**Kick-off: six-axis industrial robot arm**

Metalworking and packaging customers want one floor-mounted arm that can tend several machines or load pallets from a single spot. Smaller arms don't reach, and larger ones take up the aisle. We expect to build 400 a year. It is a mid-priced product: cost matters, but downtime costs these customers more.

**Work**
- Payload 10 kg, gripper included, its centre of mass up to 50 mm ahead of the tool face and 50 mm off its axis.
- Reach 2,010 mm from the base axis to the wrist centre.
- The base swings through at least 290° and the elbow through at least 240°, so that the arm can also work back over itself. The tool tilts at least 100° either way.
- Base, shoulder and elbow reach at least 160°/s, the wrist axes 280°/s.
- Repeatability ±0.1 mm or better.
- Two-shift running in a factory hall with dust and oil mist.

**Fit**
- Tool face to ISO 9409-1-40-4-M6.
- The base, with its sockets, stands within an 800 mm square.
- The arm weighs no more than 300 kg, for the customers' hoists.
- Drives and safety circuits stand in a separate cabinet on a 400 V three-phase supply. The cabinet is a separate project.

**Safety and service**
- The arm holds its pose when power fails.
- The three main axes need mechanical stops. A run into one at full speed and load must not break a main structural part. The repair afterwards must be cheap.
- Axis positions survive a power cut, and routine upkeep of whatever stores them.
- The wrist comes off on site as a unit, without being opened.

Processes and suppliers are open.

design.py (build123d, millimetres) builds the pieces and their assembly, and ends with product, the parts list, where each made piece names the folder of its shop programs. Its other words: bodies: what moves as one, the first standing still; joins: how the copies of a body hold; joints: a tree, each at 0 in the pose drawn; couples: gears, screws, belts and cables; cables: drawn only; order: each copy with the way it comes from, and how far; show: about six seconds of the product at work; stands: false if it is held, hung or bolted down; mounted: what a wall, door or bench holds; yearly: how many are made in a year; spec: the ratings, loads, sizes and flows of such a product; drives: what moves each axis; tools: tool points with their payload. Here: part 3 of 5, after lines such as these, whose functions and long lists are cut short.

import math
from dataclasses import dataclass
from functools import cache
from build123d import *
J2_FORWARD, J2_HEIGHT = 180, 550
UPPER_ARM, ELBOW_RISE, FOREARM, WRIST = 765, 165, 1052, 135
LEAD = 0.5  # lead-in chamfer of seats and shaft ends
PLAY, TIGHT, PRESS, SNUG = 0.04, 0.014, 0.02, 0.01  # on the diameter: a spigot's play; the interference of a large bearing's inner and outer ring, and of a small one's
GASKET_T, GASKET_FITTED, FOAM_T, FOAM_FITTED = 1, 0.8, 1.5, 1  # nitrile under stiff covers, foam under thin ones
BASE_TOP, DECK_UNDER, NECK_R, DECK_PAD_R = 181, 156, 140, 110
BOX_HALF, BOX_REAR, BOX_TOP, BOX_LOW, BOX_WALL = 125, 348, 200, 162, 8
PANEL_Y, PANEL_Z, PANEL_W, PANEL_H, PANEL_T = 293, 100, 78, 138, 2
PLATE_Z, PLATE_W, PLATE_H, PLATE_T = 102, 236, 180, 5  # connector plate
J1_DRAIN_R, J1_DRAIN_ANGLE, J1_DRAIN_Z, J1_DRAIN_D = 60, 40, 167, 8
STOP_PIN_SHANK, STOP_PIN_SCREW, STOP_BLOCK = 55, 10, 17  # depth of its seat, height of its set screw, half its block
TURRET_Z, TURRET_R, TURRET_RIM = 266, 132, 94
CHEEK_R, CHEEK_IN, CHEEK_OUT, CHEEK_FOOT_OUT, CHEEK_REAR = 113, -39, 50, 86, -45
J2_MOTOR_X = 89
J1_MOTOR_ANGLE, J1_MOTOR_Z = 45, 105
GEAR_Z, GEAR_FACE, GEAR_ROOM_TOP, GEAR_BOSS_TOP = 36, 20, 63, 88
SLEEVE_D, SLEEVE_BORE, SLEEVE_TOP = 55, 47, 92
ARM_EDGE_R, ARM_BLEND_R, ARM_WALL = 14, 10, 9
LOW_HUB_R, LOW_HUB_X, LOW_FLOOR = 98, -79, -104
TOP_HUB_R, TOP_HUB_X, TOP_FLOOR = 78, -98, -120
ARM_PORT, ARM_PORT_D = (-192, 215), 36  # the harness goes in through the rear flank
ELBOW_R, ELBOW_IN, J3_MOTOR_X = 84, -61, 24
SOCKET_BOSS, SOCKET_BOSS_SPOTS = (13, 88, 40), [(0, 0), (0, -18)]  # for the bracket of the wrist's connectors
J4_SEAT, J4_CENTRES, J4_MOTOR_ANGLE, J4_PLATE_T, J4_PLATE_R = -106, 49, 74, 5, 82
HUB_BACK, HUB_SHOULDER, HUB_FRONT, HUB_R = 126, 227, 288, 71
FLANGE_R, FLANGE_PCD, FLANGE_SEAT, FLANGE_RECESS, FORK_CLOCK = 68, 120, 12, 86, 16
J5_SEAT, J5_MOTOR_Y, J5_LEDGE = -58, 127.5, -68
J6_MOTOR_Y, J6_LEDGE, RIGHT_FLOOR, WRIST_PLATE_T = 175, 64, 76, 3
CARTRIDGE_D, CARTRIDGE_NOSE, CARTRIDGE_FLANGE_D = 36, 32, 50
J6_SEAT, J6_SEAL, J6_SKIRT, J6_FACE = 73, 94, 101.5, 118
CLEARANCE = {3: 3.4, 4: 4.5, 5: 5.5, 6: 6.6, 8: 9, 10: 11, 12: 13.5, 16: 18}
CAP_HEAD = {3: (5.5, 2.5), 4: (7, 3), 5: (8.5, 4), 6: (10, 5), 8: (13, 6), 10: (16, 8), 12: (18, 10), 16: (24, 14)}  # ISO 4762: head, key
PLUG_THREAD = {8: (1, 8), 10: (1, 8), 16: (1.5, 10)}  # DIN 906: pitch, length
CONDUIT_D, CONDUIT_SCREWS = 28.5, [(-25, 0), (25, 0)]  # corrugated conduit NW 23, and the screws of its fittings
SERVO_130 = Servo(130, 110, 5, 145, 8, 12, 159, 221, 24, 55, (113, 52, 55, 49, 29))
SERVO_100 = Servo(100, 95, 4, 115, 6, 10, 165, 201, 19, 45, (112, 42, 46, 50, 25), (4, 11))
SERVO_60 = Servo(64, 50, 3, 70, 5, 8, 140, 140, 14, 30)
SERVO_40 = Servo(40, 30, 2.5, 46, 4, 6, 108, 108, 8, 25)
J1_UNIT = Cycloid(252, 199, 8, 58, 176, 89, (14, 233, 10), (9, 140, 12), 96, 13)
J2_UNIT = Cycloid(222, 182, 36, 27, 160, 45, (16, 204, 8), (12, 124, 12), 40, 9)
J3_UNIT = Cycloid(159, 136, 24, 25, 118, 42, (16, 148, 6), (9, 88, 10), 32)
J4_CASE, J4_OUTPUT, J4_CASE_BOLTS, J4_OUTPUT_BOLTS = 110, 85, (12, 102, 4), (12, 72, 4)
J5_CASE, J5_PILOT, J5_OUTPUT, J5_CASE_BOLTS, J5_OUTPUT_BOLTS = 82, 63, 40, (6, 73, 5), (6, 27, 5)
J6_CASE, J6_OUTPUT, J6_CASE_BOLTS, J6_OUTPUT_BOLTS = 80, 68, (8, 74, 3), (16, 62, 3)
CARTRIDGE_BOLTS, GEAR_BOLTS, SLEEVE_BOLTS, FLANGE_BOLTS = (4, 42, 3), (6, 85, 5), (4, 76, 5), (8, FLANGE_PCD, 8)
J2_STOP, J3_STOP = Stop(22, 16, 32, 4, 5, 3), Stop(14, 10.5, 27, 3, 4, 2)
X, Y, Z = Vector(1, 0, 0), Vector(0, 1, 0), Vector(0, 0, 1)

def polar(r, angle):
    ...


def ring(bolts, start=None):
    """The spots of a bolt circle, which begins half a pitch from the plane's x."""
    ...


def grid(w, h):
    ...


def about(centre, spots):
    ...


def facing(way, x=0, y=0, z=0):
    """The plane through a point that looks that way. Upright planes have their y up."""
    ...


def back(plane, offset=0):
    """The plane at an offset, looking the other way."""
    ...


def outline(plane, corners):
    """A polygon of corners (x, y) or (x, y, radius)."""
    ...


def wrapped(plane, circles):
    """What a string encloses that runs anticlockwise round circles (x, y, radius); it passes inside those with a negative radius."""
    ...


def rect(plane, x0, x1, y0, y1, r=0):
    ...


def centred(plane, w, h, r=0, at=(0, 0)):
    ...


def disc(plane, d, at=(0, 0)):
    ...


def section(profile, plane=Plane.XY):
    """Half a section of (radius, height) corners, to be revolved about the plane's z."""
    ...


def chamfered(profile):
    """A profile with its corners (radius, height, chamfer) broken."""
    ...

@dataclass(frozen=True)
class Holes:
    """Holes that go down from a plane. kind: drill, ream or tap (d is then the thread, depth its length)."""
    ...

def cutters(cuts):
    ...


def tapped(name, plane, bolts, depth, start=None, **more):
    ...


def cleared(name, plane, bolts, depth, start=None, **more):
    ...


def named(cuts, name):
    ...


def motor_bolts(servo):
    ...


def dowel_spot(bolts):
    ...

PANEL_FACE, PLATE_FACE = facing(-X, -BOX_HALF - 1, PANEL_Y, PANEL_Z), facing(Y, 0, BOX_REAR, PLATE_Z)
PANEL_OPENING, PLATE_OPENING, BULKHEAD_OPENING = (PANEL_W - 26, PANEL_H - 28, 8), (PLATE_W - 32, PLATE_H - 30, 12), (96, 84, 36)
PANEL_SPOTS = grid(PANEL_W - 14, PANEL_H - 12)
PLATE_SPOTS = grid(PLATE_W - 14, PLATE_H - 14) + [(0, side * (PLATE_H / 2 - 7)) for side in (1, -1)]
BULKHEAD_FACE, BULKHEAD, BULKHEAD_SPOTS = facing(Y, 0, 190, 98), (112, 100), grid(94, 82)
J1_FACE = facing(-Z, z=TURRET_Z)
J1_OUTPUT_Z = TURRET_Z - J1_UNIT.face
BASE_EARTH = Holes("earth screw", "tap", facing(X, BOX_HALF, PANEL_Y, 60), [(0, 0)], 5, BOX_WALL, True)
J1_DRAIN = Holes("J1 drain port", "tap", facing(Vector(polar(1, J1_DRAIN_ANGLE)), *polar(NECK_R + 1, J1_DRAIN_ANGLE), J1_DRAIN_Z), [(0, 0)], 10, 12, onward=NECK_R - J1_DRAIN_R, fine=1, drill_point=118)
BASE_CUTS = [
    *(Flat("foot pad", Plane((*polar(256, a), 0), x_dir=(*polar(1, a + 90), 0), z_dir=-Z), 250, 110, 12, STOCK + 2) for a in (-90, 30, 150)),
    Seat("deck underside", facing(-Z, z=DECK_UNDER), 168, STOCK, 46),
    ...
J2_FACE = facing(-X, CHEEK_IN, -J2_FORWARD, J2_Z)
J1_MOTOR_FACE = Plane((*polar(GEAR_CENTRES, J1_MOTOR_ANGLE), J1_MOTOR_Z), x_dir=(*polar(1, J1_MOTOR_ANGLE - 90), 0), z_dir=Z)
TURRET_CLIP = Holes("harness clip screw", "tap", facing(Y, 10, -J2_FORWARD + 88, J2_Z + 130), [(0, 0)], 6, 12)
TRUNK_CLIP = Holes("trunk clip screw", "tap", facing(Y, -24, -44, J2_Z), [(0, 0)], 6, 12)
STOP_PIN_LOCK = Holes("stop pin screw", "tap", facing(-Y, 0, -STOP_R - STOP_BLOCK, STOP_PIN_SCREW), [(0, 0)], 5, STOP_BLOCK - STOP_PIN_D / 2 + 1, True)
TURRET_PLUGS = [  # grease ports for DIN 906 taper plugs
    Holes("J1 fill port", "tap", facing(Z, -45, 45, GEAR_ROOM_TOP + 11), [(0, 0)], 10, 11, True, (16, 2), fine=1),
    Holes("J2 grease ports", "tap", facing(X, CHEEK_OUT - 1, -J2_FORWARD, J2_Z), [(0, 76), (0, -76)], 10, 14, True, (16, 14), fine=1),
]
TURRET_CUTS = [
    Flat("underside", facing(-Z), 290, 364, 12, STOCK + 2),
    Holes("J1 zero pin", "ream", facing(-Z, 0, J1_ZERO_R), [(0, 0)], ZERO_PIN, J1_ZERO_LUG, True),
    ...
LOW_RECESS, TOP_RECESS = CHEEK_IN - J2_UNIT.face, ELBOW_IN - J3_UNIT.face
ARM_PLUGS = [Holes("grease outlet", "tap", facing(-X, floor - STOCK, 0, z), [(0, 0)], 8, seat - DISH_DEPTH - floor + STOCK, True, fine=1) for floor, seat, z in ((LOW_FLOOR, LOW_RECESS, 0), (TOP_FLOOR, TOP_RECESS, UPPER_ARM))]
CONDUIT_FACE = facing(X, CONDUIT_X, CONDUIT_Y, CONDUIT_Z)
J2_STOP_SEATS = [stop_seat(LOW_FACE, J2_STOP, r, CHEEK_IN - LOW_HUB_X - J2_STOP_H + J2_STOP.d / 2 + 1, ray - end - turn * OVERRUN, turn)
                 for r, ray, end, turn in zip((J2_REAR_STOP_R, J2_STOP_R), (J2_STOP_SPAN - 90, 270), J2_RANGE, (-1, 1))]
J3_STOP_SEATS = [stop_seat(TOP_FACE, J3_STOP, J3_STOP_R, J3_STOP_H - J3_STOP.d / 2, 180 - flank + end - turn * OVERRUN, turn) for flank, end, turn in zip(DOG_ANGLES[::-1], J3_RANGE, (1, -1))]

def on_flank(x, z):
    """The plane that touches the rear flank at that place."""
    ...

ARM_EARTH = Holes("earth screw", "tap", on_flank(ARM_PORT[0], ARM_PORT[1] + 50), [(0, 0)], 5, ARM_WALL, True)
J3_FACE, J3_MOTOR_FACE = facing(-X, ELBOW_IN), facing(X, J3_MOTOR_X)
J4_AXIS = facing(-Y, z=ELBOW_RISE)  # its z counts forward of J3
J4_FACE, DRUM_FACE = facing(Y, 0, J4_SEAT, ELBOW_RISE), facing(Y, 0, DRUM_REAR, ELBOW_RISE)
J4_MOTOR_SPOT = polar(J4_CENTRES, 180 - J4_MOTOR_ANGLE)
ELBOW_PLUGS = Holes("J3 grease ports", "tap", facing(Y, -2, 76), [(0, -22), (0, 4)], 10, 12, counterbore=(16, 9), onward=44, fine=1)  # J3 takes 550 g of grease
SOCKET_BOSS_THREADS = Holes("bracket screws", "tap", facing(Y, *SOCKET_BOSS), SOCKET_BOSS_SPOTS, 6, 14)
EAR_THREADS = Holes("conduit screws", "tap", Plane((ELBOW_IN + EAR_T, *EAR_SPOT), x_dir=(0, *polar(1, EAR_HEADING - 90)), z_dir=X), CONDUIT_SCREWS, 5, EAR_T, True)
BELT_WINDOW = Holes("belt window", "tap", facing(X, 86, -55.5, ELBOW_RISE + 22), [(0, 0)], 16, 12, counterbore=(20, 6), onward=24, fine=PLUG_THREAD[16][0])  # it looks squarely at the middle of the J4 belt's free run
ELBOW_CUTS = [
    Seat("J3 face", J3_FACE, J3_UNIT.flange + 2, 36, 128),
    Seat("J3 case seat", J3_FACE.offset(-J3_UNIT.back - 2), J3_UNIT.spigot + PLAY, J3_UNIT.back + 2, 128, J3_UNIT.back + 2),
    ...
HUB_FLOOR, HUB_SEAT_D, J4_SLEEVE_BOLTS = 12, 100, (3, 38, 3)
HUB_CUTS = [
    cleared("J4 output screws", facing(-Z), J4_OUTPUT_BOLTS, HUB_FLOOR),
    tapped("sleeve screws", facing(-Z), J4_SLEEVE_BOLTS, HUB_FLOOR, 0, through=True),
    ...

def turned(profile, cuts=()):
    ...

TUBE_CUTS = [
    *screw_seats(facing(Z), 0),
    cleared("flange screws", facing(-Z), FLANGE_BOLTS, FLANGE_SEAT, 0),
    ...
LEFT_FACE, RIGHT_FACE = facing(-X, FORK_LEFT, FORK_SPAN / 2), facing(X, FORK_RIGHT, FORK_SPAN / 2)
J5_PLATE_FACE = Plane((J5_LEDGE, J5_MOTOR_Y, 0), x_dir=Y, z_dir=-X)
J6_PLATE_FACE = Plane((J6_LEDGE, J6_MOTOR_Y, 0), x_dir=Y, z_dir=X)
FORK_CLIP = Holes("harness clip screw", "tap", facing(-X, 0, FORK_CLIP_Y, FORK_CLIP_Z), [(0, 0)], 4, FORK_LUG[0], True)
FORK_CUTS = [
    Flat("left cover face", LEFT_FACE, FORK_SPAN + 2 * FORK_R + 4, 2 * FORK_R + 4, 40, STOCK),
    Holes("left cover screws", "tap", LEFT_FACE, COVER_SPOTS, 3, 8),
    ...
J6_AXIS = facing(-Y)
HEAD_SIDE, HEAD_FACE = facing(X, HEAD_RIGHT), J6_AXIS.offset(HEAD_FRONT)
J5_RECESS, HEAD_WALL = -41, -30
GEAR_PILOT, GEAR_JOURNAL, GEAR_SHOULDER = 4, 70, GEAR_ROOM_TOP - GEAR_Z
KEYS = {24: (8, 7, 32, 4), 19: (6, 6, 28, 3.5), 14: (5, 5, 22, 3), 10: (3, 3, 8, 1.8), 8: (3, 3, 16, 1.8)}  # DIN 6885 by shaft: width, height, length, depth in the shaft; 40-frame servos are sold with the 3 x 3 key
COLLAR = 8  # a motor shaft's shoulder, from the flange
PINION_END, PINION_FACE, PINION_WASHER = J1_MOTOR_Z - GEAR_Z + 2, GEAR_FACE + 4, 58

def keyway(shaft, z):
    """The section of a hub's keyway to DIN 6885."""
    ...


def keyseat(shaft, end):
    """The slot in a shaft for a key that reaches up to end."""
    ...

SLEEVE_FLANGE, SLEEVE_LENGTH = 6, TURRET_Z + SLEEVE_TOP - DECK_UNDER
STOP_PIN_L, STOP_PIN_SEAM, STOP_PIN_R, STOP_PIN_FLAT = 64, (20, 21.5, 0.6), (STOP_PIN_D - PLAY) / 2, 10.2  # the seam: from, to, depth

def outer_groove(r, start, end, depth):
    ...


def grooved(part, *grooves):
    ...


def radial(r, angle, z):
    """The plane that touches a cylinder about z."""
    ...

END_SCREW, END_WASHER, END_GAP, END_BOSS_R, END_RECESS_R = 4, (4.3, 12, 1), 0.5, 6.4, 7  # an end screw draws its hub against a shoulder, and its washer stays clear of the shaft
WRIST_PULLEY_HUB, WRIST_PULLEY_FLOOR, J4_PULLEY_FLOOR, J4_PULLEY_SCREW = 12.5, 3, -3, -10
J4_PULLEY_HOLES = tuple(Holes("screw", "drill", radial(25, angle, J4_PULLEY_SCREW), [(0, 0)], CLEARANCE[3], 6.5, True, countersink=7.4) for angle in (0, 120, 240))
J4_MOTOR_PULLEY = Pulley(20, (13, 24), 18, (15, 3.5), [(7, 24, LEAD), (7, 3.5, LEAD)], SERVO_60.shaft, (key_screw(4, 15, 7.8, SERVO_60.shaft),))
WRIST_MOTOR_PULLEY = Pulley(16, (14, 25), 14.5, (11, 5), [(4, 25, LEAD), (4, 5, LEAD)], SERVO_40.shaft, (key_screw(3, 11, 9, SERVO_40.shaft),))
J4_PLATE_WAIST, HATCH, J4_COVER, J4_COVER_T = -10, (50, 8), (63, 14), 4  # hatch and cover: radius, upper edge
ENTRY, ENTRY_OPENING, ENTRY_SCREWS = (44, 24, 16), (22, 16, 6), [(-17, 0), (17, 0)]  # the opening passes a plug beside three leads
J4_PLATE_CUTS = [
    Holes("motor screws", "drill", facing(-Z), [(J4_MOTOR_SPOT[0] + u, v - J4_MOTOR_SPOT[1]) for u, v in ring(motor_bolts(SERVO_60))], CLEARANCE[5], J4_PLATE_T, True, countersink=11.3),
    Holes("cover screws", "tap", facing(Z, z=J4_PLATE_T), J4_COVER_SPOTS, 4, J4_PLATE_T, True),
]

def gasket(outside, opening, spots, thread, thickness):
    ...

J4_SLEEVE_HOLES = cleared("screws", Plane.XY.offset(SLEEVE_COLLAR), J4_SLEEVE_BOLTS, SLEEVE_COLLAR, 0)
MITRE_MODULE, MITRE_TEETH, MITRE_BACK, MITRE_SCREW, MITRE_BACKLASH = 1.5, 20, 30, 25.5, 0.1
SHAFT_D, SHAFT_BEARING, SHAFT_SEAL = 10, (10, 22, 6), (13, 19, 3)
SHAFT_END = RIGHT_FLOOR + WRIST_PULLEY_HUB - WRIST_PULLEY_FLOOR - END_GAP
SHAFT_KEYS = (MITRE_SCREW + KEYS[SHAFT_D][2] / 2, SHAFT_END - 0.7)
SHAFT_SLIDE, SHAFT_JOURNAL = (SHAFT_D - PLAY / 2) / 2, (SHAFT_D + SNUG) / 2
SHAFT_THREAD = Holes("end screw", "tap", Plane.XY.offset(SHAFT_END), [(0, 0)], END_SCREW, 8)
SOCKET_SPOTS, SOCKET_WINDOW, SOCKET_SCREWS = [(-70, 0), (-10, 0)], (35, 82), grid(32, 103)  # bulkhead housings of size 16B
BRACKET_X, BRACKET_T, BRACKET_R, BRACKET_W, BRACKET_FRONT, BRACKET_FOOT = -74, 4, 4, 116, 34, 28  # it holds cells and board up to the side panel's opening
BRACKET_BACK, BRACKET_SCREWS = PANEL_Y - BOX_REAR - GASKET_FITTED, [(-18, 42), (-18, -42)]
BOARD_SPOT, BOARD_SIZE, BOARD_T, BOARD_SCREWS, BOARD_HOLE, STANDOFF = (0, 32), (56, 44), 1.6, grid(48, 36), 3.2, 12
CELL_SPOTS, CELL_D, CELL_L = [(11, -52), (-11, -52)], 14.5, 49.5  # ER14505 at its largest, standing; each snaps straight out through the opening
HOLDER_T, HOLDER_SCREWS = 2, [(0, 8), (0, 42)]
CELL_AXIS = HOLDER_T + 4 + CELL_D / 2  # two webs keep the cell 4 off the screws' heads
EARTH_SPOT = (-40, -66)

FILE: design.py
CONNECTOR_PLATE_CUTS = [
    Holes("socket screws", "tap", Plane.XY.offset(PLATE_T), [spot for centre in SOCKET_SPOTS for spot in about(centre, SOCKET_SCREWS)], 4, PLATE_T, True),
    Holes("bracket and earth screws", "tap", Plane.XY.offset(PLATE_T), [*about((-BRACKET_X, PANEL_Z - PLATE_Z), BRACKET_SCREWS), EARTH_SPOT], 4, PLATE_T, True),
]
BRACKET_CUTS = [
    Holes("holder screws", "tap", Plane.XY.offset(BRACKET_T), [spot for foot in CELL_SPOTS for spot in about(foot, HOLDER_SCREWS)], 3, BRACKET_T, True),
    Holes("standoff screws", "drill", Plane.XY.offset(BRACKET_T), about(BOARD_SPOT, BOARD_SCREWS), CLEARANCE[3], BRACKET_T, True),
    Holes("foot screws", "drill", Plane((BRACKET_BACK + BRACKET_T, 0, 0), x_dir=Z, z_dir=X), BRACKET_SCREWS, CLEARANCE[4], BRACKET_T, True),
]


def make_battery_bracket():
    inner = BRACKET_BACK + BRACKET_T
    with BuildPart() as bracket:
        extrude(outline(Plane.XZ, [(BRACKET_FRONT, 0), (BRACKET_FRONT, BRACKET_T), (BRACKET_BACK, BRACKET_T, BRACKET_R + BRACKET_T), (BRACKET_BACK, -BRACKET_FOOT), (inner, -BRACKET_FOOT), (inner, 0, BRACKET_R)]), BRACKET_W / 2, both=True)
        add(cutters(BRACKET_CUTS), mode=Mode.SUBTRACT)
    return bracket.part


def cell_holder():
    """A snap-in clip with a shelf, on which the cell stands at the origin."""
    across, middle = Plane.XZ.offset(-15), (0, CELL_AXIS)
    with BuildPart() as holder:
        extrude([disc(across, CELL_D + 2.4, middle), *(rect(across, x, x + 1.2, 0, CELL_AXIS) for x in (-4, 2.8))], -20)
        extrude([disc(across, CELL_D - 0.2, middle), rect(across, -10, 10, CELL_AXIS + 3, 2 * CELL_AXIS)], -20, mode=Mode.SUBTRACT)
        extrude(rect(Plane.XY, -8.5, 8.5, -1.5, CELL_L, 1), HOLDER_T)
        extrude(rect(Plane.XY, -6, 6, -1.5, 0), CELL_AXIS + 5)
        add(Holes("", "drill", Plane.XY.offset(HOLDER_T), HOLDER_SCREWS, CLEARANCE[3], HOLDER_T, True, countersink=6.8).solids(), mode=Mode.SUBTRACT)
    return holder.part


def connector_blank():
    with BuildSketch() as blank:
        RectangleRounded(PLATE_W, PLATE_H, 6)
        with Locations(*PLATE_SPOTS):
            Circle(CLEARANCE[5] / 2, mode=Mode.SUBTRACT)
        with Locations(*SOCKET_SPOTS):
            RectangleRounded(*SOCKET_WINDOW, 2, mode=Mode.SUBTRACT)
    return blank.sketch


def make_connector_plate():
    with BuildPart() as plate:
        extrude(connector_blank(), PLATE_T)
        add(cutters(CONNECTOR_PLATE_CUTS), mode=Mode.SUBTRACT)
    return plate.part


def make_plate_gasket():
    return gasket(centred(Plane.XY, PLATE_W, PLATE_H, 6), centred(Plane.XY, *PLATE_OPENING), PLATE_SPOTS, 5, GASKET_T)


# The leads lie packed, 23.7 across up to J2, 17 beyond and 11 in the wrist; the clamps and grommets are smaller, and squeeze them.
# Each lead's diameter, and its place (radius, angle) in the trunk, in the arm's bundle and in the wrist's.
BUNDLE = {
    "J1 power": (9, (7.4, 110)), "J1 encoder": (5, (4.4, -175)), "J2 power": (9, (7.4, -71)), "J2 encoder": (5, (4.9, -5)),
    "J3 power": (7, (8.4, -132), (5, 27)), "J3 encoder": (5, (9.4, -171), (6, 92)), "J4 power": (6, (8.9, 33), (5.5, -128)), "J4 encoder": (5, (9.4, 158), (1.6, 151)),
    "J5 power": (4.5, (9.6, 0), (6.3, -33), (3.2, 45)), "J5 encoder": (4.5, (9.6, -27), (6.3, -75), (3.2, -45)),
    "J6 power": (4.5, (9.6, 66), (6.3, 137), (3.2, 135)), "J6 encoder": (4.5, (0.8, 70), (6.3, 180), (3.2, -135)), "earth": (3, (5.3, 57), (2.7, -49)),
}
HARNESS_D, CLIP_BORE, WRIST_CLIP_BORE = 23, 16, 10
TRUNK_GLAND, GLAND_PITCH = 40, 1.5
GLAND_H, GLAND_SPREAD, GLAND_SQUEEZE = 22, 1.3, 0.4  # a gland's insert has a tight hole for each lead
BULKHEAD_T, BULKHEAD_HOLE = 2, TRUNK_GLAND + 0.5


def insert_holes(plane, bundle):
    """The holes of an insert for the leads that have a place in that bundle."""
    return [disc(plane, d - GLAND_SQUEEZE, polar(GLAND_SPREAD * r, 180 - angle)) for d, *places in BUNDLE.values() for r, angle in places[bundle:bundle + 1]]


def trunk_gland():
    """A split cable gland, its thread toward -z."""
    r = TRUNK_GLAND / 2
    with BuildPart() as body:
        extrude(outline(Plane.XY, ring((6, 1.155 * (TRUNK_GLAND + 4)), 0)), 5)
        revolve(section([(0, -9), (r, -9), (r, 6), (r + 1.5, 6), (r + 1.5, GLAND_H, 3), (0, GLAND_H)]), Axis.Z)
        extrude(disc(Plane.XY.offset(GLAND_H - 10), TRUNK_GLAND - 5), -GLAND_H, mode=Mode.SUBTRACT)
        extrude(insert_holes(Plane.XY, 0), GLAND_H, mode=Mode.SUBTRACT)
    return body.part


def cable_entry():
    """A split frame that closes round the wrist's leads with their plugs on; a straight driver reaches its screws under the J4 motor."""
    w, h, t = ENTRY
    with BuildPart() as frame:
        extrude(centred(Plane.XY, w, h, 4), t)
        extrude(centred(Plane.XY, *ENTRY_OPENING), t - 10, mode=Mode.SUBTRACT)
        extrude([*insert_holes(Plane.XY, 2), *(disc(Plane.XY, CLEARANCE[4], spot) for spot in ENTRY_SCREWS)], t, mode=Mode.SUBTRACT)
    return frame.part


def gland_nut():
    with BuildPart() as nut:
        extrude(outline(Plane.XY, ring((6, 1.155 * (TRUNK_GLAND + 6)), 0)), -5)
        extrude(disc(Plane.XY, TRUNK_GLAND), -5, mode=Mode.SUBTRACT)
    return nut.part


def make_bulkhead_gasket():
    return gasket(centred(Plane.XY, *BULKHEAD, 8), centred(Plane.XY, *BULKHEAD_OPENING), BULKHEAD_SPOTS, 5, FOAM_T)


def make_harness_bulkhead():
    with BuildPart() as bulkhead:
        extrude(centred(Plane.XY, *BULKHEAD, 8), BULKHEAD_T)
        extrude([disc(Plane.XY, BULKHEAD_HOLE), *(disc(Plane.XY, CLEARANCE[5], spot) for spot in BULKHEAD_SPOTS)], BULKHEAD_T, mode=Mode.SUBTRACT)
    return bulkhead.part


CLIP_BAND = {6: (15, 3, 10), 4: (9, 2, 4.5)}  # by its screw: a clamp's width, its thickness with the lining, the room for the head


def clip_centre(bore, screw=6):
    _, band, room = CLIP_BAND[screw]
    return bore / 2 + band + room, 0, bore / 2 + band


def harness_clip(bore, screw=6):
    """A rubber-lined clamp to DIN 3016, with its screw on the origin."""
    width, band, _ = CLIP_BAND[screw]
    side, centre = Plane.XZ.offset(-width / 2), clip_centre(bore, screw)[::2]
    with BuildPart() as clip:
        extrude([rect(side, -width / 2 - 0.5, centre[0], 0, 2), disc(side, bore + 2 * band, centre)], width, dir=-Y)
        extrude(disc(side, bore, centre), width, dir=-Y, mode=Mode.SUBTRACT)
        extrude(disc(Plane.XY, CLEARANCE[screw]), 2, mode=Mode.SUBTRACT)
    return clip.part


# Both fittings lock into the conduit's corrugation, and lead it along their y.
FITTING_T, FITTING_D, FITTING_BEND, FITTING_GRIP = 4, 37, 33, 22


def conduit_elbow():
    """Its neck squeezes the leads."""
    foot, bend = Plane.XY.offset(FITTING_T), Axis((0, FITTING_BEND, FITTING_T), -X)
    socket = facing(Y, 0, FITTING_BEND, FITTING_T + FITTING_BEND)
    with BuildPart() as elbow:
        extrude(wrapped(Plane.XY, [(*CONDUIT_SCREWS[0], 7), (0, 0, 23), (*CONDUIT_SCREWS[1], 7), (0, 0, 23)]), FITTING_T)
        revolve(disc(foot, 32), bend, 90)
        extrude(disc(socket, FITTING_D), FITTING_GRIP)
        revolve(disc(foot, 24), bend, 90, mode=Mode.SUBTRACT)
        extrude(disc(socket, CONDUIT_D), FITTING_GRIP, mode=Mode.SUBTRACT)
        extrude([disc(Plane.XY, CLIP_BORE), *(disc(Plane.XY, CLEARANCE[5], spot) for spot in CONDUIT_SCREWS)], FITTING_T, mode=Mode.SUBTRACT)
    return elbow.part


def conduit_holder():
    end = facing(Y, 0, -FITTING_GRIP / 2)
    with BuildPart() as holder:
        extrude(centred(Plane.XY, 64, FITTING_GRIP, 4), FITTING_T)
        extrude(rect(end, -FITTING_D / 2, FITTING_D / 2, 0, FITTING_D / 2), FITTING_GRIP)
        extrude(disc(end, FITTING_D, (0, FITTING_D / 2)), FITTING_GRIP)
        extrude(disc(end, CONDUIT_D, (0, FITTING_D / 2)), FITTING_GRIP, mode=Mode.SUBTRACT)
        extrude([disc(Plane.XY, CLEARANCE[5], spot) for spot in CONDUIT_SCREWS], FITTING_T, mode=Mode.SUBTRACT)
    return holder.part


@dataclass(frozen=True)
class Connector:
    """A round connector to IEC 61076-2. Its socket comes through the bracket from behind; its plug passes the J4 sleeve beside three leads."""
    coupling: int
    body: float
    plug: float
    panel: int
    pitch: float
    nut: float
    spots: tuple  # of J5's and J6's on the bracket


CONNECTORS = {"power": Connector(12, 15, 45, 16, 1.5, 19, ((-33, 100), (-7, 100))), "encoder": Connector(8, 10, 35, 12, 1, 14, ((-33, 75), (-7, 75)))}
SOCKET_BRACKET_T, SOCKET_TAIL, SOCKET_NOSE, COUPLING_L, NUT_T = 4, 20, 12, 7, 3


def make_socket_bracket():
    with BuildPart() as bracket:
        extrude(outline(Plane.XY, [(10, -26, 6), (6, 113, 6), (-46, 113, 6), (-46, 62, 10), (-11, 28, 20), (-11, -26, 6)]), SOCKET_BRACKET_T)
        extrude([*(disc(Plane.XY, CLEARANCE[6], spot) for spot in SOCKET_BOSS_SPOTS), *(disc(Plane.XY, size.panel + 0.5, spot) for size in CONNECTORS.values() for spot in size.spots)], SOCKET_BRACKET_T, mode=Mode.SUBTRACT)
    return bracket.part


def socket_nut(size):
    with BuildPart() as nut:
        extrude(outline(Plane.XY, ring((6, 1.155 * size.nut), 0)), -NUT_T)
        extrude(disc(Plane.XY, size.panel), -NUT_T, mode=Mode.SUBTRACT)
    return nut.part


def round_socket(size):
    """From the bracket's rear face, its mouth toward -z."""
    bore, floor = size.coupling / 2, COUPLING_L + 2 - SOCKET_NOSE
    with BuildPart() as socket:
        extrude(outline(Plane.XY, ring((6, 1.155 * size.nut), 0)), NUT_T)
        revolve(section(chamfered([(0, floor), (bore, floor), (bore, -SOCKET_NOSE), (size.panel / 2, -SOCKET_NOSE, LEAD), (size.panel / 2, NUT_T), (size.body / 2, NUT_T), (size.body / 2, SOCKET_TAIL, 2), (0, SOCKET_TAIL)])), Axis.Z)
    return socket.part


def round_plug(size):
    """From the socket's mouth, its thread toward -z."""
    r, nose = size.body / 2, size.coupling / 2
    return turned(chamfered([(0, -COUPLING_L), (nose, -COUPLING_L, LEAD), (nose, 0), (r, 0, LEAD), (r, 0.65 * size.plug), (3.5, size.plug - COUPLING_L), (0, size.plug - COUPLING_L)]))


PANEL_HOLES = Holes("screws", "drill", Plane.XY.offset(PANEL_T), PANEL_SPOTS, CLEARANCE[4], PANEL_T, True)


def make_side_panel():
    with BuildPart() as panel:
        extrude(centred(Plane.XY, PANEL_W, PANEL_H, 6), PANEL_T)
        add(PANEL_HOLES.solids(), mode=Mode.SUBTRACT)
    return panel.part


def make_panel_gasket():
    return gasket(centred(Plane.XY, PANEL_W, PANEL_H, 6), centred(Plane.XY, *PANEL_OPENING), PANEL_SPOTS, 4, FOAM_T)


def make_battery_board():
    with BuildPart() as board:
        extrude(centred(Plane.XY, *BOARD_SIZE), BOARD_T)
        extrude([disc(Plane.XY, BOARD_HOLE, spot) for spot in BOARD_SCREWS], BOARD_T, mode=Mode.SUBTRACT)
    return board.part


def bulkhead_socket():
    with BuildPart() as socket:
        extrude(centred(Plane.XY, 43, 113, 4), 5)
        extrude(centred(Plane.XY, 43, 93, 4), 29)
        extrude(centred(Plane.XY.offset(8), 35, 85, 2), 21, mode=Mode.SUBTRACT)
        extrude(centred(Plane.XY.offset(-16), 30, 72, 2), 40)  # insert
        extrude([disc(Plane.XY.offset(14), 2.5, (u, v)) for u in (-9, -3, 3, 9) for v in range(-30, 31, 12)], 10, mode=Mode.SUBTRACT)
        extrude([centred(facing(X, side * 21.5 - 3 * (side < 0), 0, 20), 70, 9, 3) for side in (1, -1)], 3)  # locking levers
        extrude([disc(Plane.XY, CLEARANCE[4], spot) for spot in SOCKET_SCREWS], 5, mode=Mode.SUBTRACT)
    return socket.part


# ================================================================ bought units
def o_ring_groove(d, z, way):
    """The groove for an O-ring of bore d and cord 2, in a face at z that looks that way."""
    return section([(d / 2, z), (d / 2 + 2.8, z), (d / 2 + 2.8, z - 1.6 * way), (d / 2, z - 1.6 * way)])


SHROUD, PLUG_L, PLUG_OUTLET = 8, 10, 9  # a wrist motor's sockets stand on its rear face, and look at a side cover
PLUG_NOSES = ((9, 7), (12, 5))  # power and encoder: neither goes into the other's socket


def motor_plug(w, h):
    """A latched plug, from its socket's mouth. Its lead leaves sideways, and so stays out of the belt room."""
    latch = [(-0.5, 2), (-2.2, 2), (-2.2, -3.05), (-1.55, -3.05), (-1.55, -4), (-3.2, -5.5), (-3.2, 8), (-2.2, 8), (-2.2, 4), (-0.5, 4)]
    with BuildPart() as plug:
        extrude(centred(Plane.XY, w, h, 1), 1 - SHROUD)
        extrude(centred(Plane.XY, w + 1, h + 1, 1), PLUG_L)
        extrude(disc(facing(Y, z=PLUG_L / 2), 7), PLUG_OUTLET)
        extrude(outline(Plane.YZ, about((-h / 2, 0), latch)), 2, both=True)
    return plug.part


def servo_sockets(servo):
    """The mouths of the power and the encoder socket."""
    half = servo.frame / 2
    if servo.socket:
        return Vector(0, -half - servo.socket[3], -servo.socket[0]), Vector(0, -half - 6, -servo.body - 9)
    if servo is SERVO_40:
        return tuple(Vector(side * 8, 5, -servo.body - SHROUD) for side in (1, -1))
    return Vector(0, -half - 5, -servo.body * 0.45), Vector(0, -half - 5, -servo.body * 0.85)


@cache
def servo_case(servo):
    """A servo motor with its brake and encoder inside; the flange is at z = 0, the sockets point to -y, a wrist motor's to -z."""
    frame, half, bore = servo.frame, servo.frame / 2, servo.shaft / 2 + 0.05
    power, encoder = (facing(-Y, *mouth) for mouth in servo_sockets(servo))
    with BuildPart() as case:
        extrude(centred(Plane.XY, frame, frame, 1 + frame // 25), -servo.body)
        revolve(section(chamfered([(0, 0), (servo.pilot / 2, 0), (servo.pilot / 2, servo.pilot_h, LEAD), (0, servo.pilot_h)])), Axis.Z)
        if servo.socket:
            _, w, length, height, d = servo.socket
            flute = frame - servo.pcd * 0.7 + CAP_HEAD[servo.screw][0] + 2
            extrude([centred(Plane.XY.offset(-servo.flange), flute, flute, 5, corner) for corner in grid(frame, frame)], -servo.body, mode=Mode.SUBTRACT)
            extrude(centred(Plane.XY.offset(-servo.body), frame - 2, frame - flute - 2, 3), -frame / 12)
            revolve(section([(0, -servo.body), (frame * 0.36, -servo.body), (frame * 0.36, -servo.length, 5), (0, -servo.length)]), Axis.Z)  # encoder cap
            extrude(centred(power.offset(-height), w, length, 3), height - 22)
            extrude(centred(power.offset(-height), w - 6, w - 6, 3), height - 17)
            extrude([centred(power.offset(4 - height), 8, 8, 2, corner) for corner in grid(w, length)], height - 26, mode=Mode.SUBTRACT)
            extrude([disc(power.offset(-17), 5, corner) for corner in grid(w - 13, w - 13)], 2)
            extrude(disc(power, d), -height)
            if servo.plinth:
                margin, rise = servo.plinth
                extrude(centred(power.offset(-height), w + 2 * margin, length + 2 * margin, 3), rise)
                extrude([disc(power.offset(rise - height), 5, corner) for corner in grid(w + 1, length + 1)], 2.5)
            extrude([disc(Plane.XY.offset(-servo.body - frame / 12), 7, spot) for spot in grid(frame - 12, frame - flute - 12)], -4)  # the end shield's screws
            extrude(centred(encoder.offset(-5), 26, 22, 2), -half / 2)
            extrude([disc(encoder.offset(-5), 4, corner) for corner in grid(19, 15)], 2)
            extrude(disc(encoder, 14), -5)
            add(cleared("", Plane.XY, motor_bolts(servo), servo.flange).solids(), mode=Mode.SUBTRACT)
            if servo is SERVO_130:
                revolve(o_ring_groove(servo.pilot, 0, 1), Axis.Z, mode=Mode.SUBTRACT)
        elif servo is SERVO_40:
            for mouth, (w, h) in zip((facing(-Z, *at) for at in servo_sockets(servo)), PLUG_NOSES):
                extrude(centred(mouth, w + 3, h + 3, 1), -SHROUD)
                extrude(centred(mouth, w + 0.1, h + 0.1, 1), 0.5 - SHROUD, mode=Mode.SUBTRACT)
                extrude(rect(mouth.offset(-1), -2, 2, -h / 2 - 2.1, -h / 2 - 1.5), -2)  # the latch's catch
        else:
            extrude([centred(mouth, 14, 14, 2) for mouth in (power, encoder)], -5)
        if not servo.socket:
            add(servo_threads(servo).solids(), mode=Mode.SUBTRACT)
        drum = frame / 4 + 0.4
        revolve(section([(0, 10), (bore, 10), (bore, -servo.flange - 6), (drum, -servo.flange - 6), (drum, -servo.body * 0.6), (bore, -servo.body * 0.6), (bore, 8 - servo.body), (0, 8 - servo.body)]), Axis.Z, mode=Mode.SUBTRACT)
    return case.part


def servo_threads(servo):
    return tapped("", Plane.XY, motor_bolts(servo), 9)


def shaft_thread(servo):
    return Holes("", "tap", Plane.XY.offset(servo.shaft_l), [(0, 0)], servo.screw, 19)


def motor_keyseat(servo):
    return keyseat(servo.shaft, servo.shaft_l - 4)


@cache
def servo_rotor(servo):
    r, drum, front, rear = servo.shaft / 2 - PLAY / 4, servo.frame / 4, -servo.flange - 6.1, -servo.body * 0.6 + 0.1
    collar = [(r, COLLAR), (r + 3, COLLAR), (r + 3, servo.pilot_h + 0.5), (r, servo.pilot_h + 0.5)] if servo.socket else []
    with BuildPart() as rotor:
        revolve(section(chamfered([(0, servo.shaft_l), (r, servo.shaft_l, LEAD), *collar, (r, front), (drum, front), (drum, rear), (r, rear), (r, 9 - servo.body), (0, 9 - servo.body)])), Axis.Z)
        add(cutters([motor_keyseat(servo), shaft_thread(servo)] if servo.socket else [motor_keyseat(servo)]), mode=Mode.SUBTRACT)
    return rotor.part


@cache
def parallel_key(shaft):
    w, h, length, _ = KEYS[shaft]
    with BuildPart() as key:
        extrude(centred(Plane.XY, w, length, w / 2), h)
    return key.part


def motor_key(rotor_at, servo):
    return rotor_at * motor_keyseat(servo).plane.location * parallel_key(servo.shaft)


def output_holes(unit):
    face = Plane.XY.offset(unit.face)
    return [tapped("", face, unit.output_bolts, 2 * unit.output_bolts[2]), Holes("", "ream", face, dowel_spot(unit.output_bolts), dowel_d(unit), 12)]


def dowel_d(unit):
    return unit.output_bolts[2] - 2


def output_ring_d(unit):
    """It lies inside the screws and the dowel, so that no grease gets to their holes."""
    return unit.output_bolts[1] - 2 * unit.output_bolts[2] - 4


# J3's case screws stand close round its spigot, so its O-ring lies in the spigot and seals in the housing's bore
J3_CASE_GROOVE = (-5.8, -3, 1.6)  # from, to, depth


def cycloid_case(unit):
    """The case of a cycloidal reducer: the pin ring, with the outer races of both main bearings."""
    bore, hollow = unit.output / 2 + 0.05, unit is J1_UNIT
    nose, nose_r = unit.face - 6, 107 if hollow else unit.spigot / 2
    profile = chamfered([(bore, -unit.back), (unit.spigot / 2, -unit.back, 1), (unit.spigot / 2, 0), (unit.flange / 2, 0, LEAD), (unit.flange / 2, unit.thick, LEAD), (nose_r, unit.thick), (nose_r, nose, LEAD), (bore, nose),
                         (bore, nose - 12), (bore + 4, nose - 12), (bore + 4, 12 - unit.back), (bore, 12 - unit.back)])
    holes = cleared("", Plane.XY.offset(unit.thick - unit.sunk), unit.case_bolts, unit.thick - unit.sunk, counterbore=(CAP_HEAD[unit.case_bolts[2]][0] + 0.6, unit.sunk) if unit.sunk else ())
    seam = [outer_groove(nose_r, unit.thick + 4, unit.thick + 5, 0.6)] if hollow else []
    ring_groove = outer_groove(unit.spigot / 2, *J3_CASE_GROOVE) if unit is J3_UNIT else o_ring_groove(unit.spigot, 0, -1)
    return grooved(turned(profile, [holes]), ring_groove, *seam)


J1_INPUT_DEEP, INPUT_GEAR_D, SLEEVE_RING_Z = 24, 27, J1_UNIT.face - 6
J1_DRAIN_AT, DRAIN_RING_D = Pos(*polar(J1_DRAIN_R, -J1_DRAIN_ANGLE)), 12  # the carrier's grease passage, over the deck's


def cycloid_output(unit):
    """Its carrier, which holds the crankshafts and both lobed discs."""
    r, nose = unit.output / 2, unit.face - 6
    hub = unit.hub / 2 + 0.05
    bore = [(SLEEVE_D / 2 + 0.05, unit.face, LEAD), (SLEEVE_D / 2 + 0.05, unit.face - 12), (30, unit.face - 12), (30, J1_INPUT_DEEP + 0.1), (hub + 4, J1_INPUT_DEEP + 0.1), (hub + 4, J1_INPUT_DEEP - 10.1), (hub, J1_INPUT_DEEP - 10.1), (hub, -unit.back)] if unit is J1_UNIT else [(INPUT_GEAR_D / 2 + 0.05, unit.face), (INPUT_GEAR_D / 2 + 0.05, -unit.back)]
    profile = chamfered([(r, -unit.back), (r, 12.05 - unit.back), (r + 3.9, 12.05 - unit.back), (r + 3.9, nose - 12.05), (r, nose - 12.05), (r, unit.face, LEAD), *bore])
    round_sleeve = section([(SLEEVE_D / 2 + r, SLEEVE_RING_Z + z) for r, z in ((0, -1.4), (1.6, -1.4), (1.6, 1.4), (0, 1.4))])
    with BuildPart() as carrier:
        add(grooved(turned(profile, output_holes(unit)), round_sleeve if unit is J1_UNIT else o_ring_groove(output_ring_d(unit), unit.face, 1)))
        if unit is J1_UNIT:
            extrude(J1_DRAIN_AT * disc(Plane.XY, J1_DRAIN_D), unit.face, both=True, mode=Mode.SUBTRACT)
            revolve(J1_DRAIN_AT * o_ring_groove(DRAIN_RING_D, unit.face, 1), Axis(J1_DRAIN_AT.position, Z), mode=Mode.SUBTRACT)
    return carrier.part


J1_INPUT_THREADS = tapped("", facing(-Z, z=-GEAR_Z - GEAR_PILOT), GEAR_BOLTS, 11)


def j1_reducer_input():
    r, top = J1_UNIT.hub / 2, -GEAR_Z - GEAR_PILOT
    return turned(chamfered([(30, top), (r, top, LEAD), (r, J1_INPUT_DEEP - 10), (r + 3.9, J1_INPUT_DEEP - 10), (r + 3.9, J1_INPUT_DEEP), (30, J1_INPUT_DEEP)]), [J1_INPUT_THREADS])


def input_screw_seat(servo):
    return servo.shaft_l + 25


def input_gear(unit, servo, reach):
    """The input gear that comes with a solid-shaft reducer, from the motor's flange; reach: where the case is screwed on."""
    bore, hole, seat = servo.shaft / 2, CLEARANCE[servo.screw] / 2, input_screw_seat(servo)
    with BuildPart() as gear:
        revolve(section(chamfered([(bore, COLLAR + 0.5, LEAD), (unit.hub / 2, COLLAR + 0.5, LEAD), (unit.hub / 2, servo.shaft_l + 6), (11, servo.shaft_l + 10), (11, reach - 12), (INPUT_GEAR_D / 2, reach - 12), (INPUT_GEAR_D / 2, reach + 4, LEAD),
                                   (hole + 2.5, reach + 4), (hole + 2.5, seat), (hole, seat), (hole, servo.shaft_l), (bore, servo.shaft_l)])), Axis.Z)
        extrude(keyway(servo.shaft, COLLAR), servo.shaft_l - COLLAR, mode=Mode.SUBTRACT)
    return gear.part


# Strain-wave units: case (circular spline), output (flexspline and crossed-roller ring) and input (wave generator).
J4_CASE_BACK, J4_INPUT_BACK = -J4_SEAT - 24, 64
J4_THREADS = tapped("", Plane.XY.offset(HUB_BACK), J4_OUTPUT_BOLTS, 10)
J5_OUTPUT_FACE = J5_RECESS - J5_SEAT
J5_THREADS = tapped("", Plane.XY.offset(J5_OUTPUT_FACE), J5_OUTPUT_BOLTS, 10.5)
J6_THREADS = tapped("", Plane.XY.offset(J6_FACE), J6_OUTPUT_BOLTS, 6.5)
J4_INPUT_THREADS = [Holes("", "tap", radial(19, angle, J4_INPUT_BACK + J4_PULLEY_FLOOR - J4_PULLEY_SCREW), [(0, 0)], 3, 4.6, True) for angle in (0, 120, 240)]
J5_SHOULDER = -22
J5_INPUT_END = J5_SHOULDER - SHAFT_END + RIGHT_FLOOR
J5_KEYSEAT, J5_INPUT_THREAD = keyseat(SHAFT_D, J5_SHOULDER - 0.3), Holes("", "tap", facing(-Z, z=J5_INPUT_END), [(0, 0)], END_SCREW, 8)
J6_RING_D = 20


def j4_reducer_case():
    rear, seat, bore = J4_CASE_BACK, -J4_SEAT, J4_OUTPUT / 2 + 0.05
    return turned(chamfered([(19.05, rear - 2), (40, rear - 2), (40, rear), (J4_CASE / 2, rear, LEAD), (J4_CASE / 2, seat, LEAD), (bore, seat), (bore, seat - 6), (bore + 3, seat - 6), (bore + 3, rear + 8), (19.05, rear + 8)]),
                  [cleared("", Plane.XY.offset(seat), J4_CASE_BOLTS, seat - rear)])


def j4_reducer_output():
    rear, r = J4_CASE_BACK + 8.05, J4_OUTPUT / 2
    return turned(chamfered([(30.5, rear), (r + 2.9, rear), (r + 2.9, -J4_SEAT - 6.05), (r, -J4_SEAT - 6.05), (r, HUB_BACK, LEAD), (19.05, HUB_BACK), (19.05, rear + 12), (30.5, rear + 12)]), [J4_THREADS])


def j4_reducer_input():
    cam = J4_CASE_BACK + 8.1
    return turned(chamfered([(14.5, J4_INPUT_BACK), (19, J4_INPUT_BACK, LEAD), (19, cam), (30, cam), (30, cam + 11.9), (19, cam + 11.9), (19, HUB_BACK - 2), (14.5, HUB_BACK - 2)]), J4_INPUT_THREADS)


def j5_reducer_case():
    bore = J5_OUTPUT / 2 + 0.05
    return turned(chamfered([(7.05, J5_SHOULDER), (30, J5_SHOULDER, 1), (30, -10), (J5_CASE / 2, -10, LEAD), (J5_CASE / 2, 0, LEAD), (J5_PILOT / 2, 0), (J5_PILOT / 2, 10, LEAD), (bore, 10), (bore, 5), (25, 5), (25, -14), (7.05, -14)]),
                  [cleared("", Plane.XY, J5_CASE_BOLTS, 10)])


def j5_reducer_output():
    return turned(chamfered([(0, 0), (21.3, 0), (21.3, -13.95), (24.9, -13.95), (24.9, 4.95), (J5_OUTPUT / 2, 4.95), (J5_OUTPUT / 2, J5_OUTPUT_FACE, LEAD), (0, J5_OUTPUT_FACE)]), [J5_THREADS])


def j5_reducer_input():
    return turned(chamfered([(0, J5_INPUT_END), (SHAFT_SLIDE, J5_INPUT_END, LEAD), (SHAFT_SLIDE, J5_SHOULDER), (7, J5_SHOULDER), (7, -13.9), (21, -13.9), (21, -4), (SHAFT_D / 2, -4), (SHAFT_D / 2, -0.1), (0, -0.1)]), [J5_KEYSEAT, J5_INPUT_THREAD])


def j6_reducer_case():
    z = J6_SEAT
    return turned(chamfered([(26, z), (J6_CASE / 2, z, LEAD), (J6_CASE / 2, z + 8, LEAD), (26, z + 8), (26, z + 20), (29, z + 20), (29, z + 28), (22.5, z + 28), (22.5, z + 7), (9.05, z + 7), (9.05, z + 4), (26, z + 4)]),
                  [cleared("", Plane.XY.offset(z + 8), J6_CASE_BOLTS, 8)])


def j6_reducer_output():
    z, hollow = J6_SEAT, END_RECESS_R + 0.5
    profile = chamfered([(26.05, z + 13), (J6_OUTPUT / 2, z + 13), (J6_OUTPUT / 2, J6_FACE, LEAD), (hollow, J6_FACE), (hollow, z + 22), (21.3, z + 22), (21.3, z + 8), (22.3, z + 8), (22.3, z + 28.05), (29.05, z + 28.05), (29.05, z + 19.95), (26.05, z + 19.95)])
    return grooved(turned(profile, [J6_THREADS]), o_ring_groove(J6_RING_D, J6_FACE, 1))


def j6_reducer_input():
    """The wave generator, keyed to the front shaft and drawn against its bearing by the end screw."""
    z, floor = J6_SEAT, SHAFT_END + END_GAP
    with BuildPart() as cam:
        revolve(section(chamfered([(SHAFT_D / 2, RIGHT_FLOOR, 0.3), (END_BOSS_R, RIGHT_FLOOR), (END_BOSS_R, z + 5.5), (9, z + 5.5), (9, z + 7.1), (21, z + 7.1), (21, z + 17), (9, z + 17), (9, z + 21.9),
                                   (END_RECESS_R, z + 21.9), (END_RECESS_R, floor), (SHAFT_D / 2, floor)])), Axis.Z)
        extrude(keyway(SHAFT_D, z), floor - z, mode=Mode.SUBTRACT)
    return cam.part


@cache
def bearing_ring(size, outer):
    """One ring of a sealed ball bearing (bore, outside, width); the balls are drawn with the outer one."""
    r, big, width = size[0] / 2, size[1] / 2, size[2]
    race = r + 0.32 * (big - r)
    return turned(chamfered([(race + 0.05, 0), (big, 0, 0.3), (big, width, 0.3), (race + 0.05, width)] if outer else [(r, 0, 0.3), (race, 0), (race, width), (r, width, 0.3)]))


def lip_seal(bore, outside, width):
    """A radial shaft seal to DIN 3760, its lip toward z = 0."""
    r, big = bore / 2, outside / 2
    k = min(1, (big - r) / 5)
    return turned([(big, 0.5), (big - 0.5, 0), (big - 1.5 * k, 0), (big - 1.5 * k, width - 1.5 * k), (r + 2 * k, width - 1.5 * k), (r + 1.5 * k, k), (r - 0.15, k), (r - 0.15, 2 * k), (r + 0.8 * k, width), (big, width)])


@cache
def o_ring(bore, cord_d=2):
    with BuildPart() as cord:
        Torus((bore + cord_d) / 2, cord_d / 2)
    return cord.part


def grommet(hole, bore, wall):
    return turned([(bore / 2, -2), (hole / 2 + 2, -2), (hole / 2 + 2, 0), (hole / 2, 0), (hole / 2, wall), (hole / 2 + 2, wall), (hole / 2 + 2, wall + 2), (bore / 2, wall + 2)])


BUFFER_STUD = 8


def buffer(d, height, stud):
    return turned([(0, -BUFFER_STUD), (stud / 2, -BUFFER_STUD), (stud / 2, 0), (d / 2, 0), (d / 2, height, d / 10), (0, height)])


def cell():
    return turned([(0, 0), (CELL_D / 2, 0, 0.5), (CELL_D / 2, CELL_L, 0.5), (2.5, CELL_L), (2.5, CELL_L + 1), (0, CELL_L + 1)])


def standoff():
    return turned([(1.5, 0), (2.1, 0), (2.1, STANDOFF), (1.5, STANDOFF)])


def washer(bore, d, thick):
    return turned([(bore / 2, 0), (d / 2, 0), (d / 2, thick), (bore / 2, thick)])


@cache
def fastener(standard, d, length):
    """A screw with the face that bears at z = 0 (sunk screws: their top), or a dowel that stands up from z = 0."""
    tip = [(d / 2, -length, min(0.12 * d, 0.6)), (0, -length)]
    head, key = CAP_HEAD[d]
    top, profile = {"ISO4762": (d, [(0, d), (head / 2, d, d / 10), (head / 2, 0), (d / 2, 0), *tip]),
                    "ISO7380": (0.55 * d, [(0, 0.55 * d), (0.4 * d, 0.55 * d), (0.86 * d, 0.22 * d), (0.95 * d, 0.08 * d), (0.95 * d, 0), (d / 2, 0), *tip]),
                    "ISO10642": (0, [(0, 0), (1.12 * d, 0), (d / 2, -0.62 * d), *tip]),
                    "ISO4026": (0, [(0, 0), (d / 2, 0), *tip]),
                    "DIN906": (0, [(0, 0), (d / 2, 0), *tip]),  # the taper of 1:16 is left out
                    "ISO2338": (None, [(0, length), (d / 2, length, 0.3), (d / 2, 0, 0.3), (0, 0)])}[standard]
    with BuildPart() as screw:
        revolve(section(chamfered(profile)), Axis.Z)
        if top is not None:
            across = key if standard == "ISO4762" else d / 2 if standard in ("ISO4026", "DIN906") else 0.63 * d
            with BuildSketch(Plane.XY.offset(top)):
                RegularPolygon(across / 2, 6, major_radius=False)
            extrude(amount=-0.45 * d, mode=Mode.SUBTRACT)
    return screw.part


# ================================================================ where everything stands
BASE, TURRET = Location(), Pos(0, 0, TURRET_Z)
ARM = Pos(0, -J2_FORWARD, J2_HEIGHT)
ELBOW = ARM * Pos(0, 0, UPPER_ARM)
CENTRE = ELBOW * Pos(0, -FOREARM, ELBOW_RISE)

J1_AT, J2_AT, J3_AT = J1_FACE.location, TURRET * J2_FACE.location, ELBOW * J3_FACE.location
J1_INPUT_AT = J1_AT * Rot(0, 0, -J1_MOTOR_ANGLE)
J1_GEAR_AT = TURRET * Pos(0, 0, GEAR_Z) * Rot(0, 0, J1_MOTOR_ANGLE)
J1_MOTOR_AT = TURRET * back(J1_MOTOR_FACE).location
J1_ROTOR_AT = J1_MOTOR_AT * Rot(0, 0, -90)

J2_MOTOR_AT, J3_MOTOR_AT = J2_AT * Pos(0, 0, CHEEK_IN - J2_MOTOR_X), J3_AT * Pos(0, 0, ELBOW_IN - J3_MOTOR_X)
J4_AT, J4_PLATE_AT = ELBOW * J4_AXIS.location, ELBOW * DRUM_FACE.offset(GASKET_FITTED).location
J4_ROTOR_AT = J4_PLATE_AT * Pos(*J4_MOTOR_SPOT, J4_PLATE_T) * Rot(0, 180, 0)
J4_MOTOR_AT = J4_ROTOR_AT * Rot(0, 0, 90)
J4_PULLEY_AT = J4_AT * Pos(0, 0, J4_INPUT_BACK + J4_PULLEY_FLOOR) * Rot(180, 0, 0)
HUB_AT, TUBE_AT = J4_AT * Pos(0, 0, HUB_BACK), J4_AT * Pos(0, 0, HUB_FRONT)
J5_AT, J6_AT = CENTRE * facing(X, J5_SEAT).location, CENTRE * J6_AXIS.location
J5_PLATE_AT, J6_PLATE_AT = CENTRE * J5_PLATE_FACE.location, CENTRE * J6_PLATE_FACE.location
J5_MOTOR_AT, J6_MOTOR_AT = J5_PLATE_AT, J6_PLATE_AT * Rot(0, 0, 180)
CROSS_AT = CENTRE * facing(X).location
CARTRIDGES = [CROSS_AT, J6_AT]
SHAFTS = [CROSS_AT, J6_AT * Rot(0, 0, 180 / MITRE_TEETH)]
WRIST_PULLEYS = [J5_AT * Pos(0, 0, J5_SHOULDER - WRIST_PULLEY_HUB), CROSS_AT * Pos(0, 0, RIGHT_FLOOR + WRIST_PULLEY_HUB) * Rot(180, 0, 0)]
SHAFT_KEYS_AT = [*(at * keyseat(SHAFT_D, end).plane.location for at in SHAFTS for end in SHAFT_KEYS), J5_AT * J5_KEYSEAT.plane.location]
SHAFT_ENDS = [*(at * SHAFT_THREAD.plane.location for at in SHAFTS), J5_AT * J5_INPUT_THREAD.plane.location]
WRIST_PLUGS = [at * facing(-Z, *mouth).location for at in (J5_MOTOR_AT, J6_MOTOR_AT) for mouth in servo_sockets(SERVO_40)]
J4_COVER_AT = J4_PLATE_AT * Pos(0, 0, J4_PLATE_T + FOAM_FITTED)
ENTRY_AT, FORK_CLIP_AT = J4_COVER_AT * Pos(0, 0, J4_COVER_T), CENTRE * FORK_CLIP.plane.location * Rot(0, 0, 90)
SOCKET_BRACKET_AT = ELBOW * SOCKET_BOSS_THREADS.plane.location
ELBOW_SOCKETS = {kind: [SOCKET_BRACKET_AT * Pos(*spot, SOCKET_BRACKET_T) for spot in size.spots] for kind, size in CONNECTORS.items()}
SOCKET_NUT_AT, ROUND_PLUG_AT = Pos(0, 0, -SOCKET_BRACKET_T), Pos(0, 0, -SOCKET_NOSE) * Rot(180, 0, 0)  # from their socket
CONDUIT_ELBOW_AT, CONDUIT_HOLDER_AT = ARM * CONDUIT_FACE.location, ELBOW * EAR_THREADS.plane.location
STOPS = {joint: [ARM * seat.plane.location for seat in seats] for joint, seats in (("J2", J2_STOP_SEATS), ("J3", J3_STOP_SEATS))}
COVERS = [CENTRE * face.location for face in (LEFT_FACE, RIGHT_FACE)]
CAP_AT, TOOL_AT = CENTRE * HEAD_FACE.location, J6_AT * Pos(0, 0, J6_FACE)
PLATE_AT, PANEL_AT, BULKHEAD_AT = PLATE_FACE.offset(GASKET_FITTED).location, PANEL_FACE.offset(FOAM_FITTED).location, BULKHEAD_FACE.offset(FOAM_FITTED).location
TRUNK_GLAND_AT = BULKHEAD_AT * Pos(0, 0, BULKHEAD_T)
BRACKET_AT = facing(-X, BRACKET_X, PANEL_Y, PANEL_Z).location
BOARD_AT, HOLDERS = BRACKET_AT * Pos(*BOARD_SPOT, BRACKET_T + STANDOFF), [BRACKET_AT * Pos(*foot, BRACKET_T) for foot in CELL_SPOTS]
CELLS = [at * Pos(0, 0, CELL_AXIS) * Rot(-90, 0, 0) for at in HOLDERS]
LUG_T, SEAL_RING_T = 1, 1
PLATE_EARTH = PLATE_AT * Pos(*EARTH_SPOT) * Rot(180, 0, 0)
LINK_EARTHS = [back(BASE_EARTH.plane, -BOX_WALL).location, ARM * ARM_EARTH.plane.location]
SOCKETS = [PLATE_AT * Pos(*spot, PLATE_T) for spot in SOCKET_SPOTS]
TRUNK_CLIP_AT = TURRET * TRUNK_CLIP.plane.location * Rot(0, 0, 180)
CLIPS = [TURRET * TURRET_CLIP.plane.location, SOCKET_BRACKET_AT * Pos(0, 0, SOCKET_BRACKET_T)]
GROMMET_AT = ARM * on_flank(*ARM_PORT).offset(-ARM_WALL).location
GEAR_BEARING, HUB_BEARING, HEAD_BEARING = (GEAR_JOURNAL, 90, 10), (HUB_SEAT_D, 125, 13), (CARTRIDGE_FLANGE_D, 65, 7)
SHAFT_BEARINGS = [at * Pos(0, 0, z) for at in CARTRIDGES for z in (CARTRIDGE_NOSE, RIGHT_FLOOR - SHAFT_BEARING[2])]


def driven(link, holes, grip, length, standard="ISO4762"):
    """Screws for a set of holes, whose heads bear so far above them."""
    return standard, holes.d, length, [link * holes.plane.offset(grip).location * Pos(*spot) for spot in holes.spots]


def seated(link, holes, thread, length):
    """Screws whose heads bear on the mouths of a set of clearance holes."""
    return "ISO4762", thread, length, [link * holes.plane.location * Pos(*spot) for spot in holes.spots]


def dowels(link, holes, length, sunk=None):
    return driven(link, holes, -(sunk or length / 2), length, "ISO2338")


def set_screw(link, hole, length):
    """It bears on the key at the end of its hole."""
    return driven(link, hole, length - hole.depth, length, "ISO4026")


def end_screw(shaft_end):
    return "ISO7380", END_SCREW, 8, [shaft_end * Pos(0, 0, END_GAP + END_WASHER[2])]


def plugs(link, holes):
    return driven(link, holes, 0, PLUG_THREAD[holes.d][1], "DIN906")


# Cap screws are class 12.9. Screws and set screws go in with medium threadlocker, plugs with sealant; the earth lugs lie on bare metal.
FASTENERS = {
    "J1 output screw": driven(J1_AT, output_holes(J1_UNIT)[0], J1_OUTPUT_Z - DECK_UNDER, 40),
    "J1 dowel": dowels(J1_AT, output_holes(J1_UNIT)[1], 20),
    "J1 case screw": driven(TURRET, named(TURRET_CUTS, "J1 case screws"), J1_UNIT.thick - J1_UNIT.sunk, 60),
    "J1 gear screw": driven(J1_INPUT_AT, J1_INPUT_THREADS, GEAR_FACE - GEAR_PILOT, 25),
    "J1 sleeve screw": driven(BASE, named(BASE_CUTS, "sleeve screws"), SLEEVE_FLANGE, 16),
    "J1 pinion screw": driven(J1_ROTOR_AT, shaft_thread(SERVO_130), PINION_WASHER + 3 - SERVO_130.shaft_l, 20),
    "J1 motor screw": driven(TURRET, named(TURRET_CUTS, "J1 motor screws"), SERVO_130.flange, 25),
    "J1 fill plug": plugs(TURRET, TURRET_PLUGS[0]),
    "J1 drain plug": driven(BASE, J1_DRAIN, -1, 8, "DIN906"),
    "Stop pin screw": driven(TURRET, STOP_PIN_LOCK, STOP_PIN_FLAT + 6 - STOP_BLOCK, 6, "ISO4026"),
    "J2 case screw": driven(TURRET, named(TURRET_CUTS, "J2 case screws"), J2_UNIT.thick - J2_UNIT.sunk, 35),
    "J2 motor screw": driven(TURRET, named(TURRET_CUTS, "J2 motor screws"), SERVO_130.flange, 25),
    "J2 input screw": driven(J2_MOTOR_AT, shaft_thread(SERVO_130), 25 + SEAL_RING_T, 40),
    "J2 output screw": driven(J2_AT, output_holes(J2_UNIT)[0], LOW_RECESS - LOW_FLOOR, 40),
    "J2 dowel": dowels(J2_AT, output_holes(J2_UNIT)[1], 20),
    "J2 grease plug": plugs(TURRET, TURRET_PLUGS[1]),
    "J2 outlet plug": plugs(ARM, ARM_PLUGS[0]),
    "J3 outlet plug": plugs(ARM, ARM_PLUGS[1]),
    "J2 stop screw": ("ISO4762", J2_STOP.screw, 12, [at * Pos(0, 0, J2_STOP.floor) for at in STOPS["J2"]]),
    "J3 stop screw": ("ISO4762", J3_STOP.screw, 10, [at * Pos(0, 0, J3_STOP.floor) for at in STOPS["J3"]]),
    "J3 case screw": driven(ELBOW, named(ELBOW_CUTS, "J3 case screws"), J3_UNIT.thick, 40),
    "J3 motor screw": driven(ELBOW, named(ELBOW_CUTS, "J3 motor screws"), SERVO_100.flange, 20),
    "J3 input screw": driven(J3_MOTOR_AT, shaft_thread(SERVO_100), 25 + SEAL_RING_T, 40),
    "J3 output screw": driven(J3_AT, output_holes(J3_UNIT)[0], TOP_RECESS - TOP_FLOOR, 30),
    "J3 dowel": dowels(J3_AT, output_holes(J3_UNIT)[1], 16),
    "J3 grease plug": plugs(ELBOW, ELBOW_PLUGS),
    "J4 case screw": driven(ELBOW, named(ELBOW_CUTS, "J4 case screws"), -J4_SEAT - J4_CASE_BACK, 35),
    "J4 output screw": driven(J4_AT, J4_THREADS, HUB_FLOOR, 20),
    "J4 sleeve screw": seated(HUB_AT * Pos(0, 0, HUB_FLOOR), J4_SLEEVE_HOLES, 3, 10),
    "J4 motor screw": driven(J4_MOTOR_AT, servo_threads(SERVO_60), J4_PLATE_T, 12, "ISO10642"),
    "J4 plate screw": driven(ELBOW, named(ELBOW_CUTS, "plate screws"), GASKET_FITTED + J4_PLATE_T, 16),
    "J4 cover screw": driven(J4_PLATE_AT, named(J4_PLATE_CUTS, "cover screws"), FOAM_FITTED + J4_COVER_T, 10),
    "Window plug": plugs(ELBOW, BELT_WINDOW),
    "J4 pulley screw": ("ISO10642", 3, 10, [J4_PULLEY_AT * hole.plane.offset(-0.34).location for hole in J4_PULLEY_HOLES]),
    "J4 motor pulley screw": set_screw(J4_ROTOR_AT, *J4_MOTOR_PULLEY.holes, 6),
    "Tube screw": driven(HUB_AT, named(HUB_CUTS, "flange screws"), FLANGE_SEAT, 30),
    "Tube dowel": dowels(HUB_AT, named(HUB_CUTS, "dowel"), 16),
    "Fork screw": driven(TUBE_AT, named(TUBE_CUTS, "fork screws"), FLANGE_SEAT, 25),
    "Fork dowel": dowels(TUBE_AT, named(TUBE_CUTS, "front dowel"), 16),
    "J5 case screw": driven(CENTRE, named(FORK_CUTS, "J5 case screws"), 10, 20),
    "J5 output screw": driven(J5_AT, J5_THREADS, HEAD_WALL - J5_RECESS, 20),
    "J5 motor screw": driven(J5_MOTOR_AT, servo_threads(SERVO_40), WRIST_PLATE_T, 10),
    "J5 plate screw": driven(CENTRE, named(FORK_CUTS, "J5 plate screws"), WRIST_PLATE_T, 12),
    "J5 pulley screw": end_screw(SHAFT_ENDS[2]),
    "J5 motor pulley screw": set_screw(J5_MOTOR_AT, *WRIST_MOTOR_PULLEY.holes, 5),
    "J6 motor screw": driven(J6_MOTOR_AT, servo_threads(SERVO_40), WRIST_PLATE_T, 10),
    "J6 plate screw": driven(CENTRE, named(FORK_CUTS, "J6 plate screws"), WRIST_PLATE_T, 12),
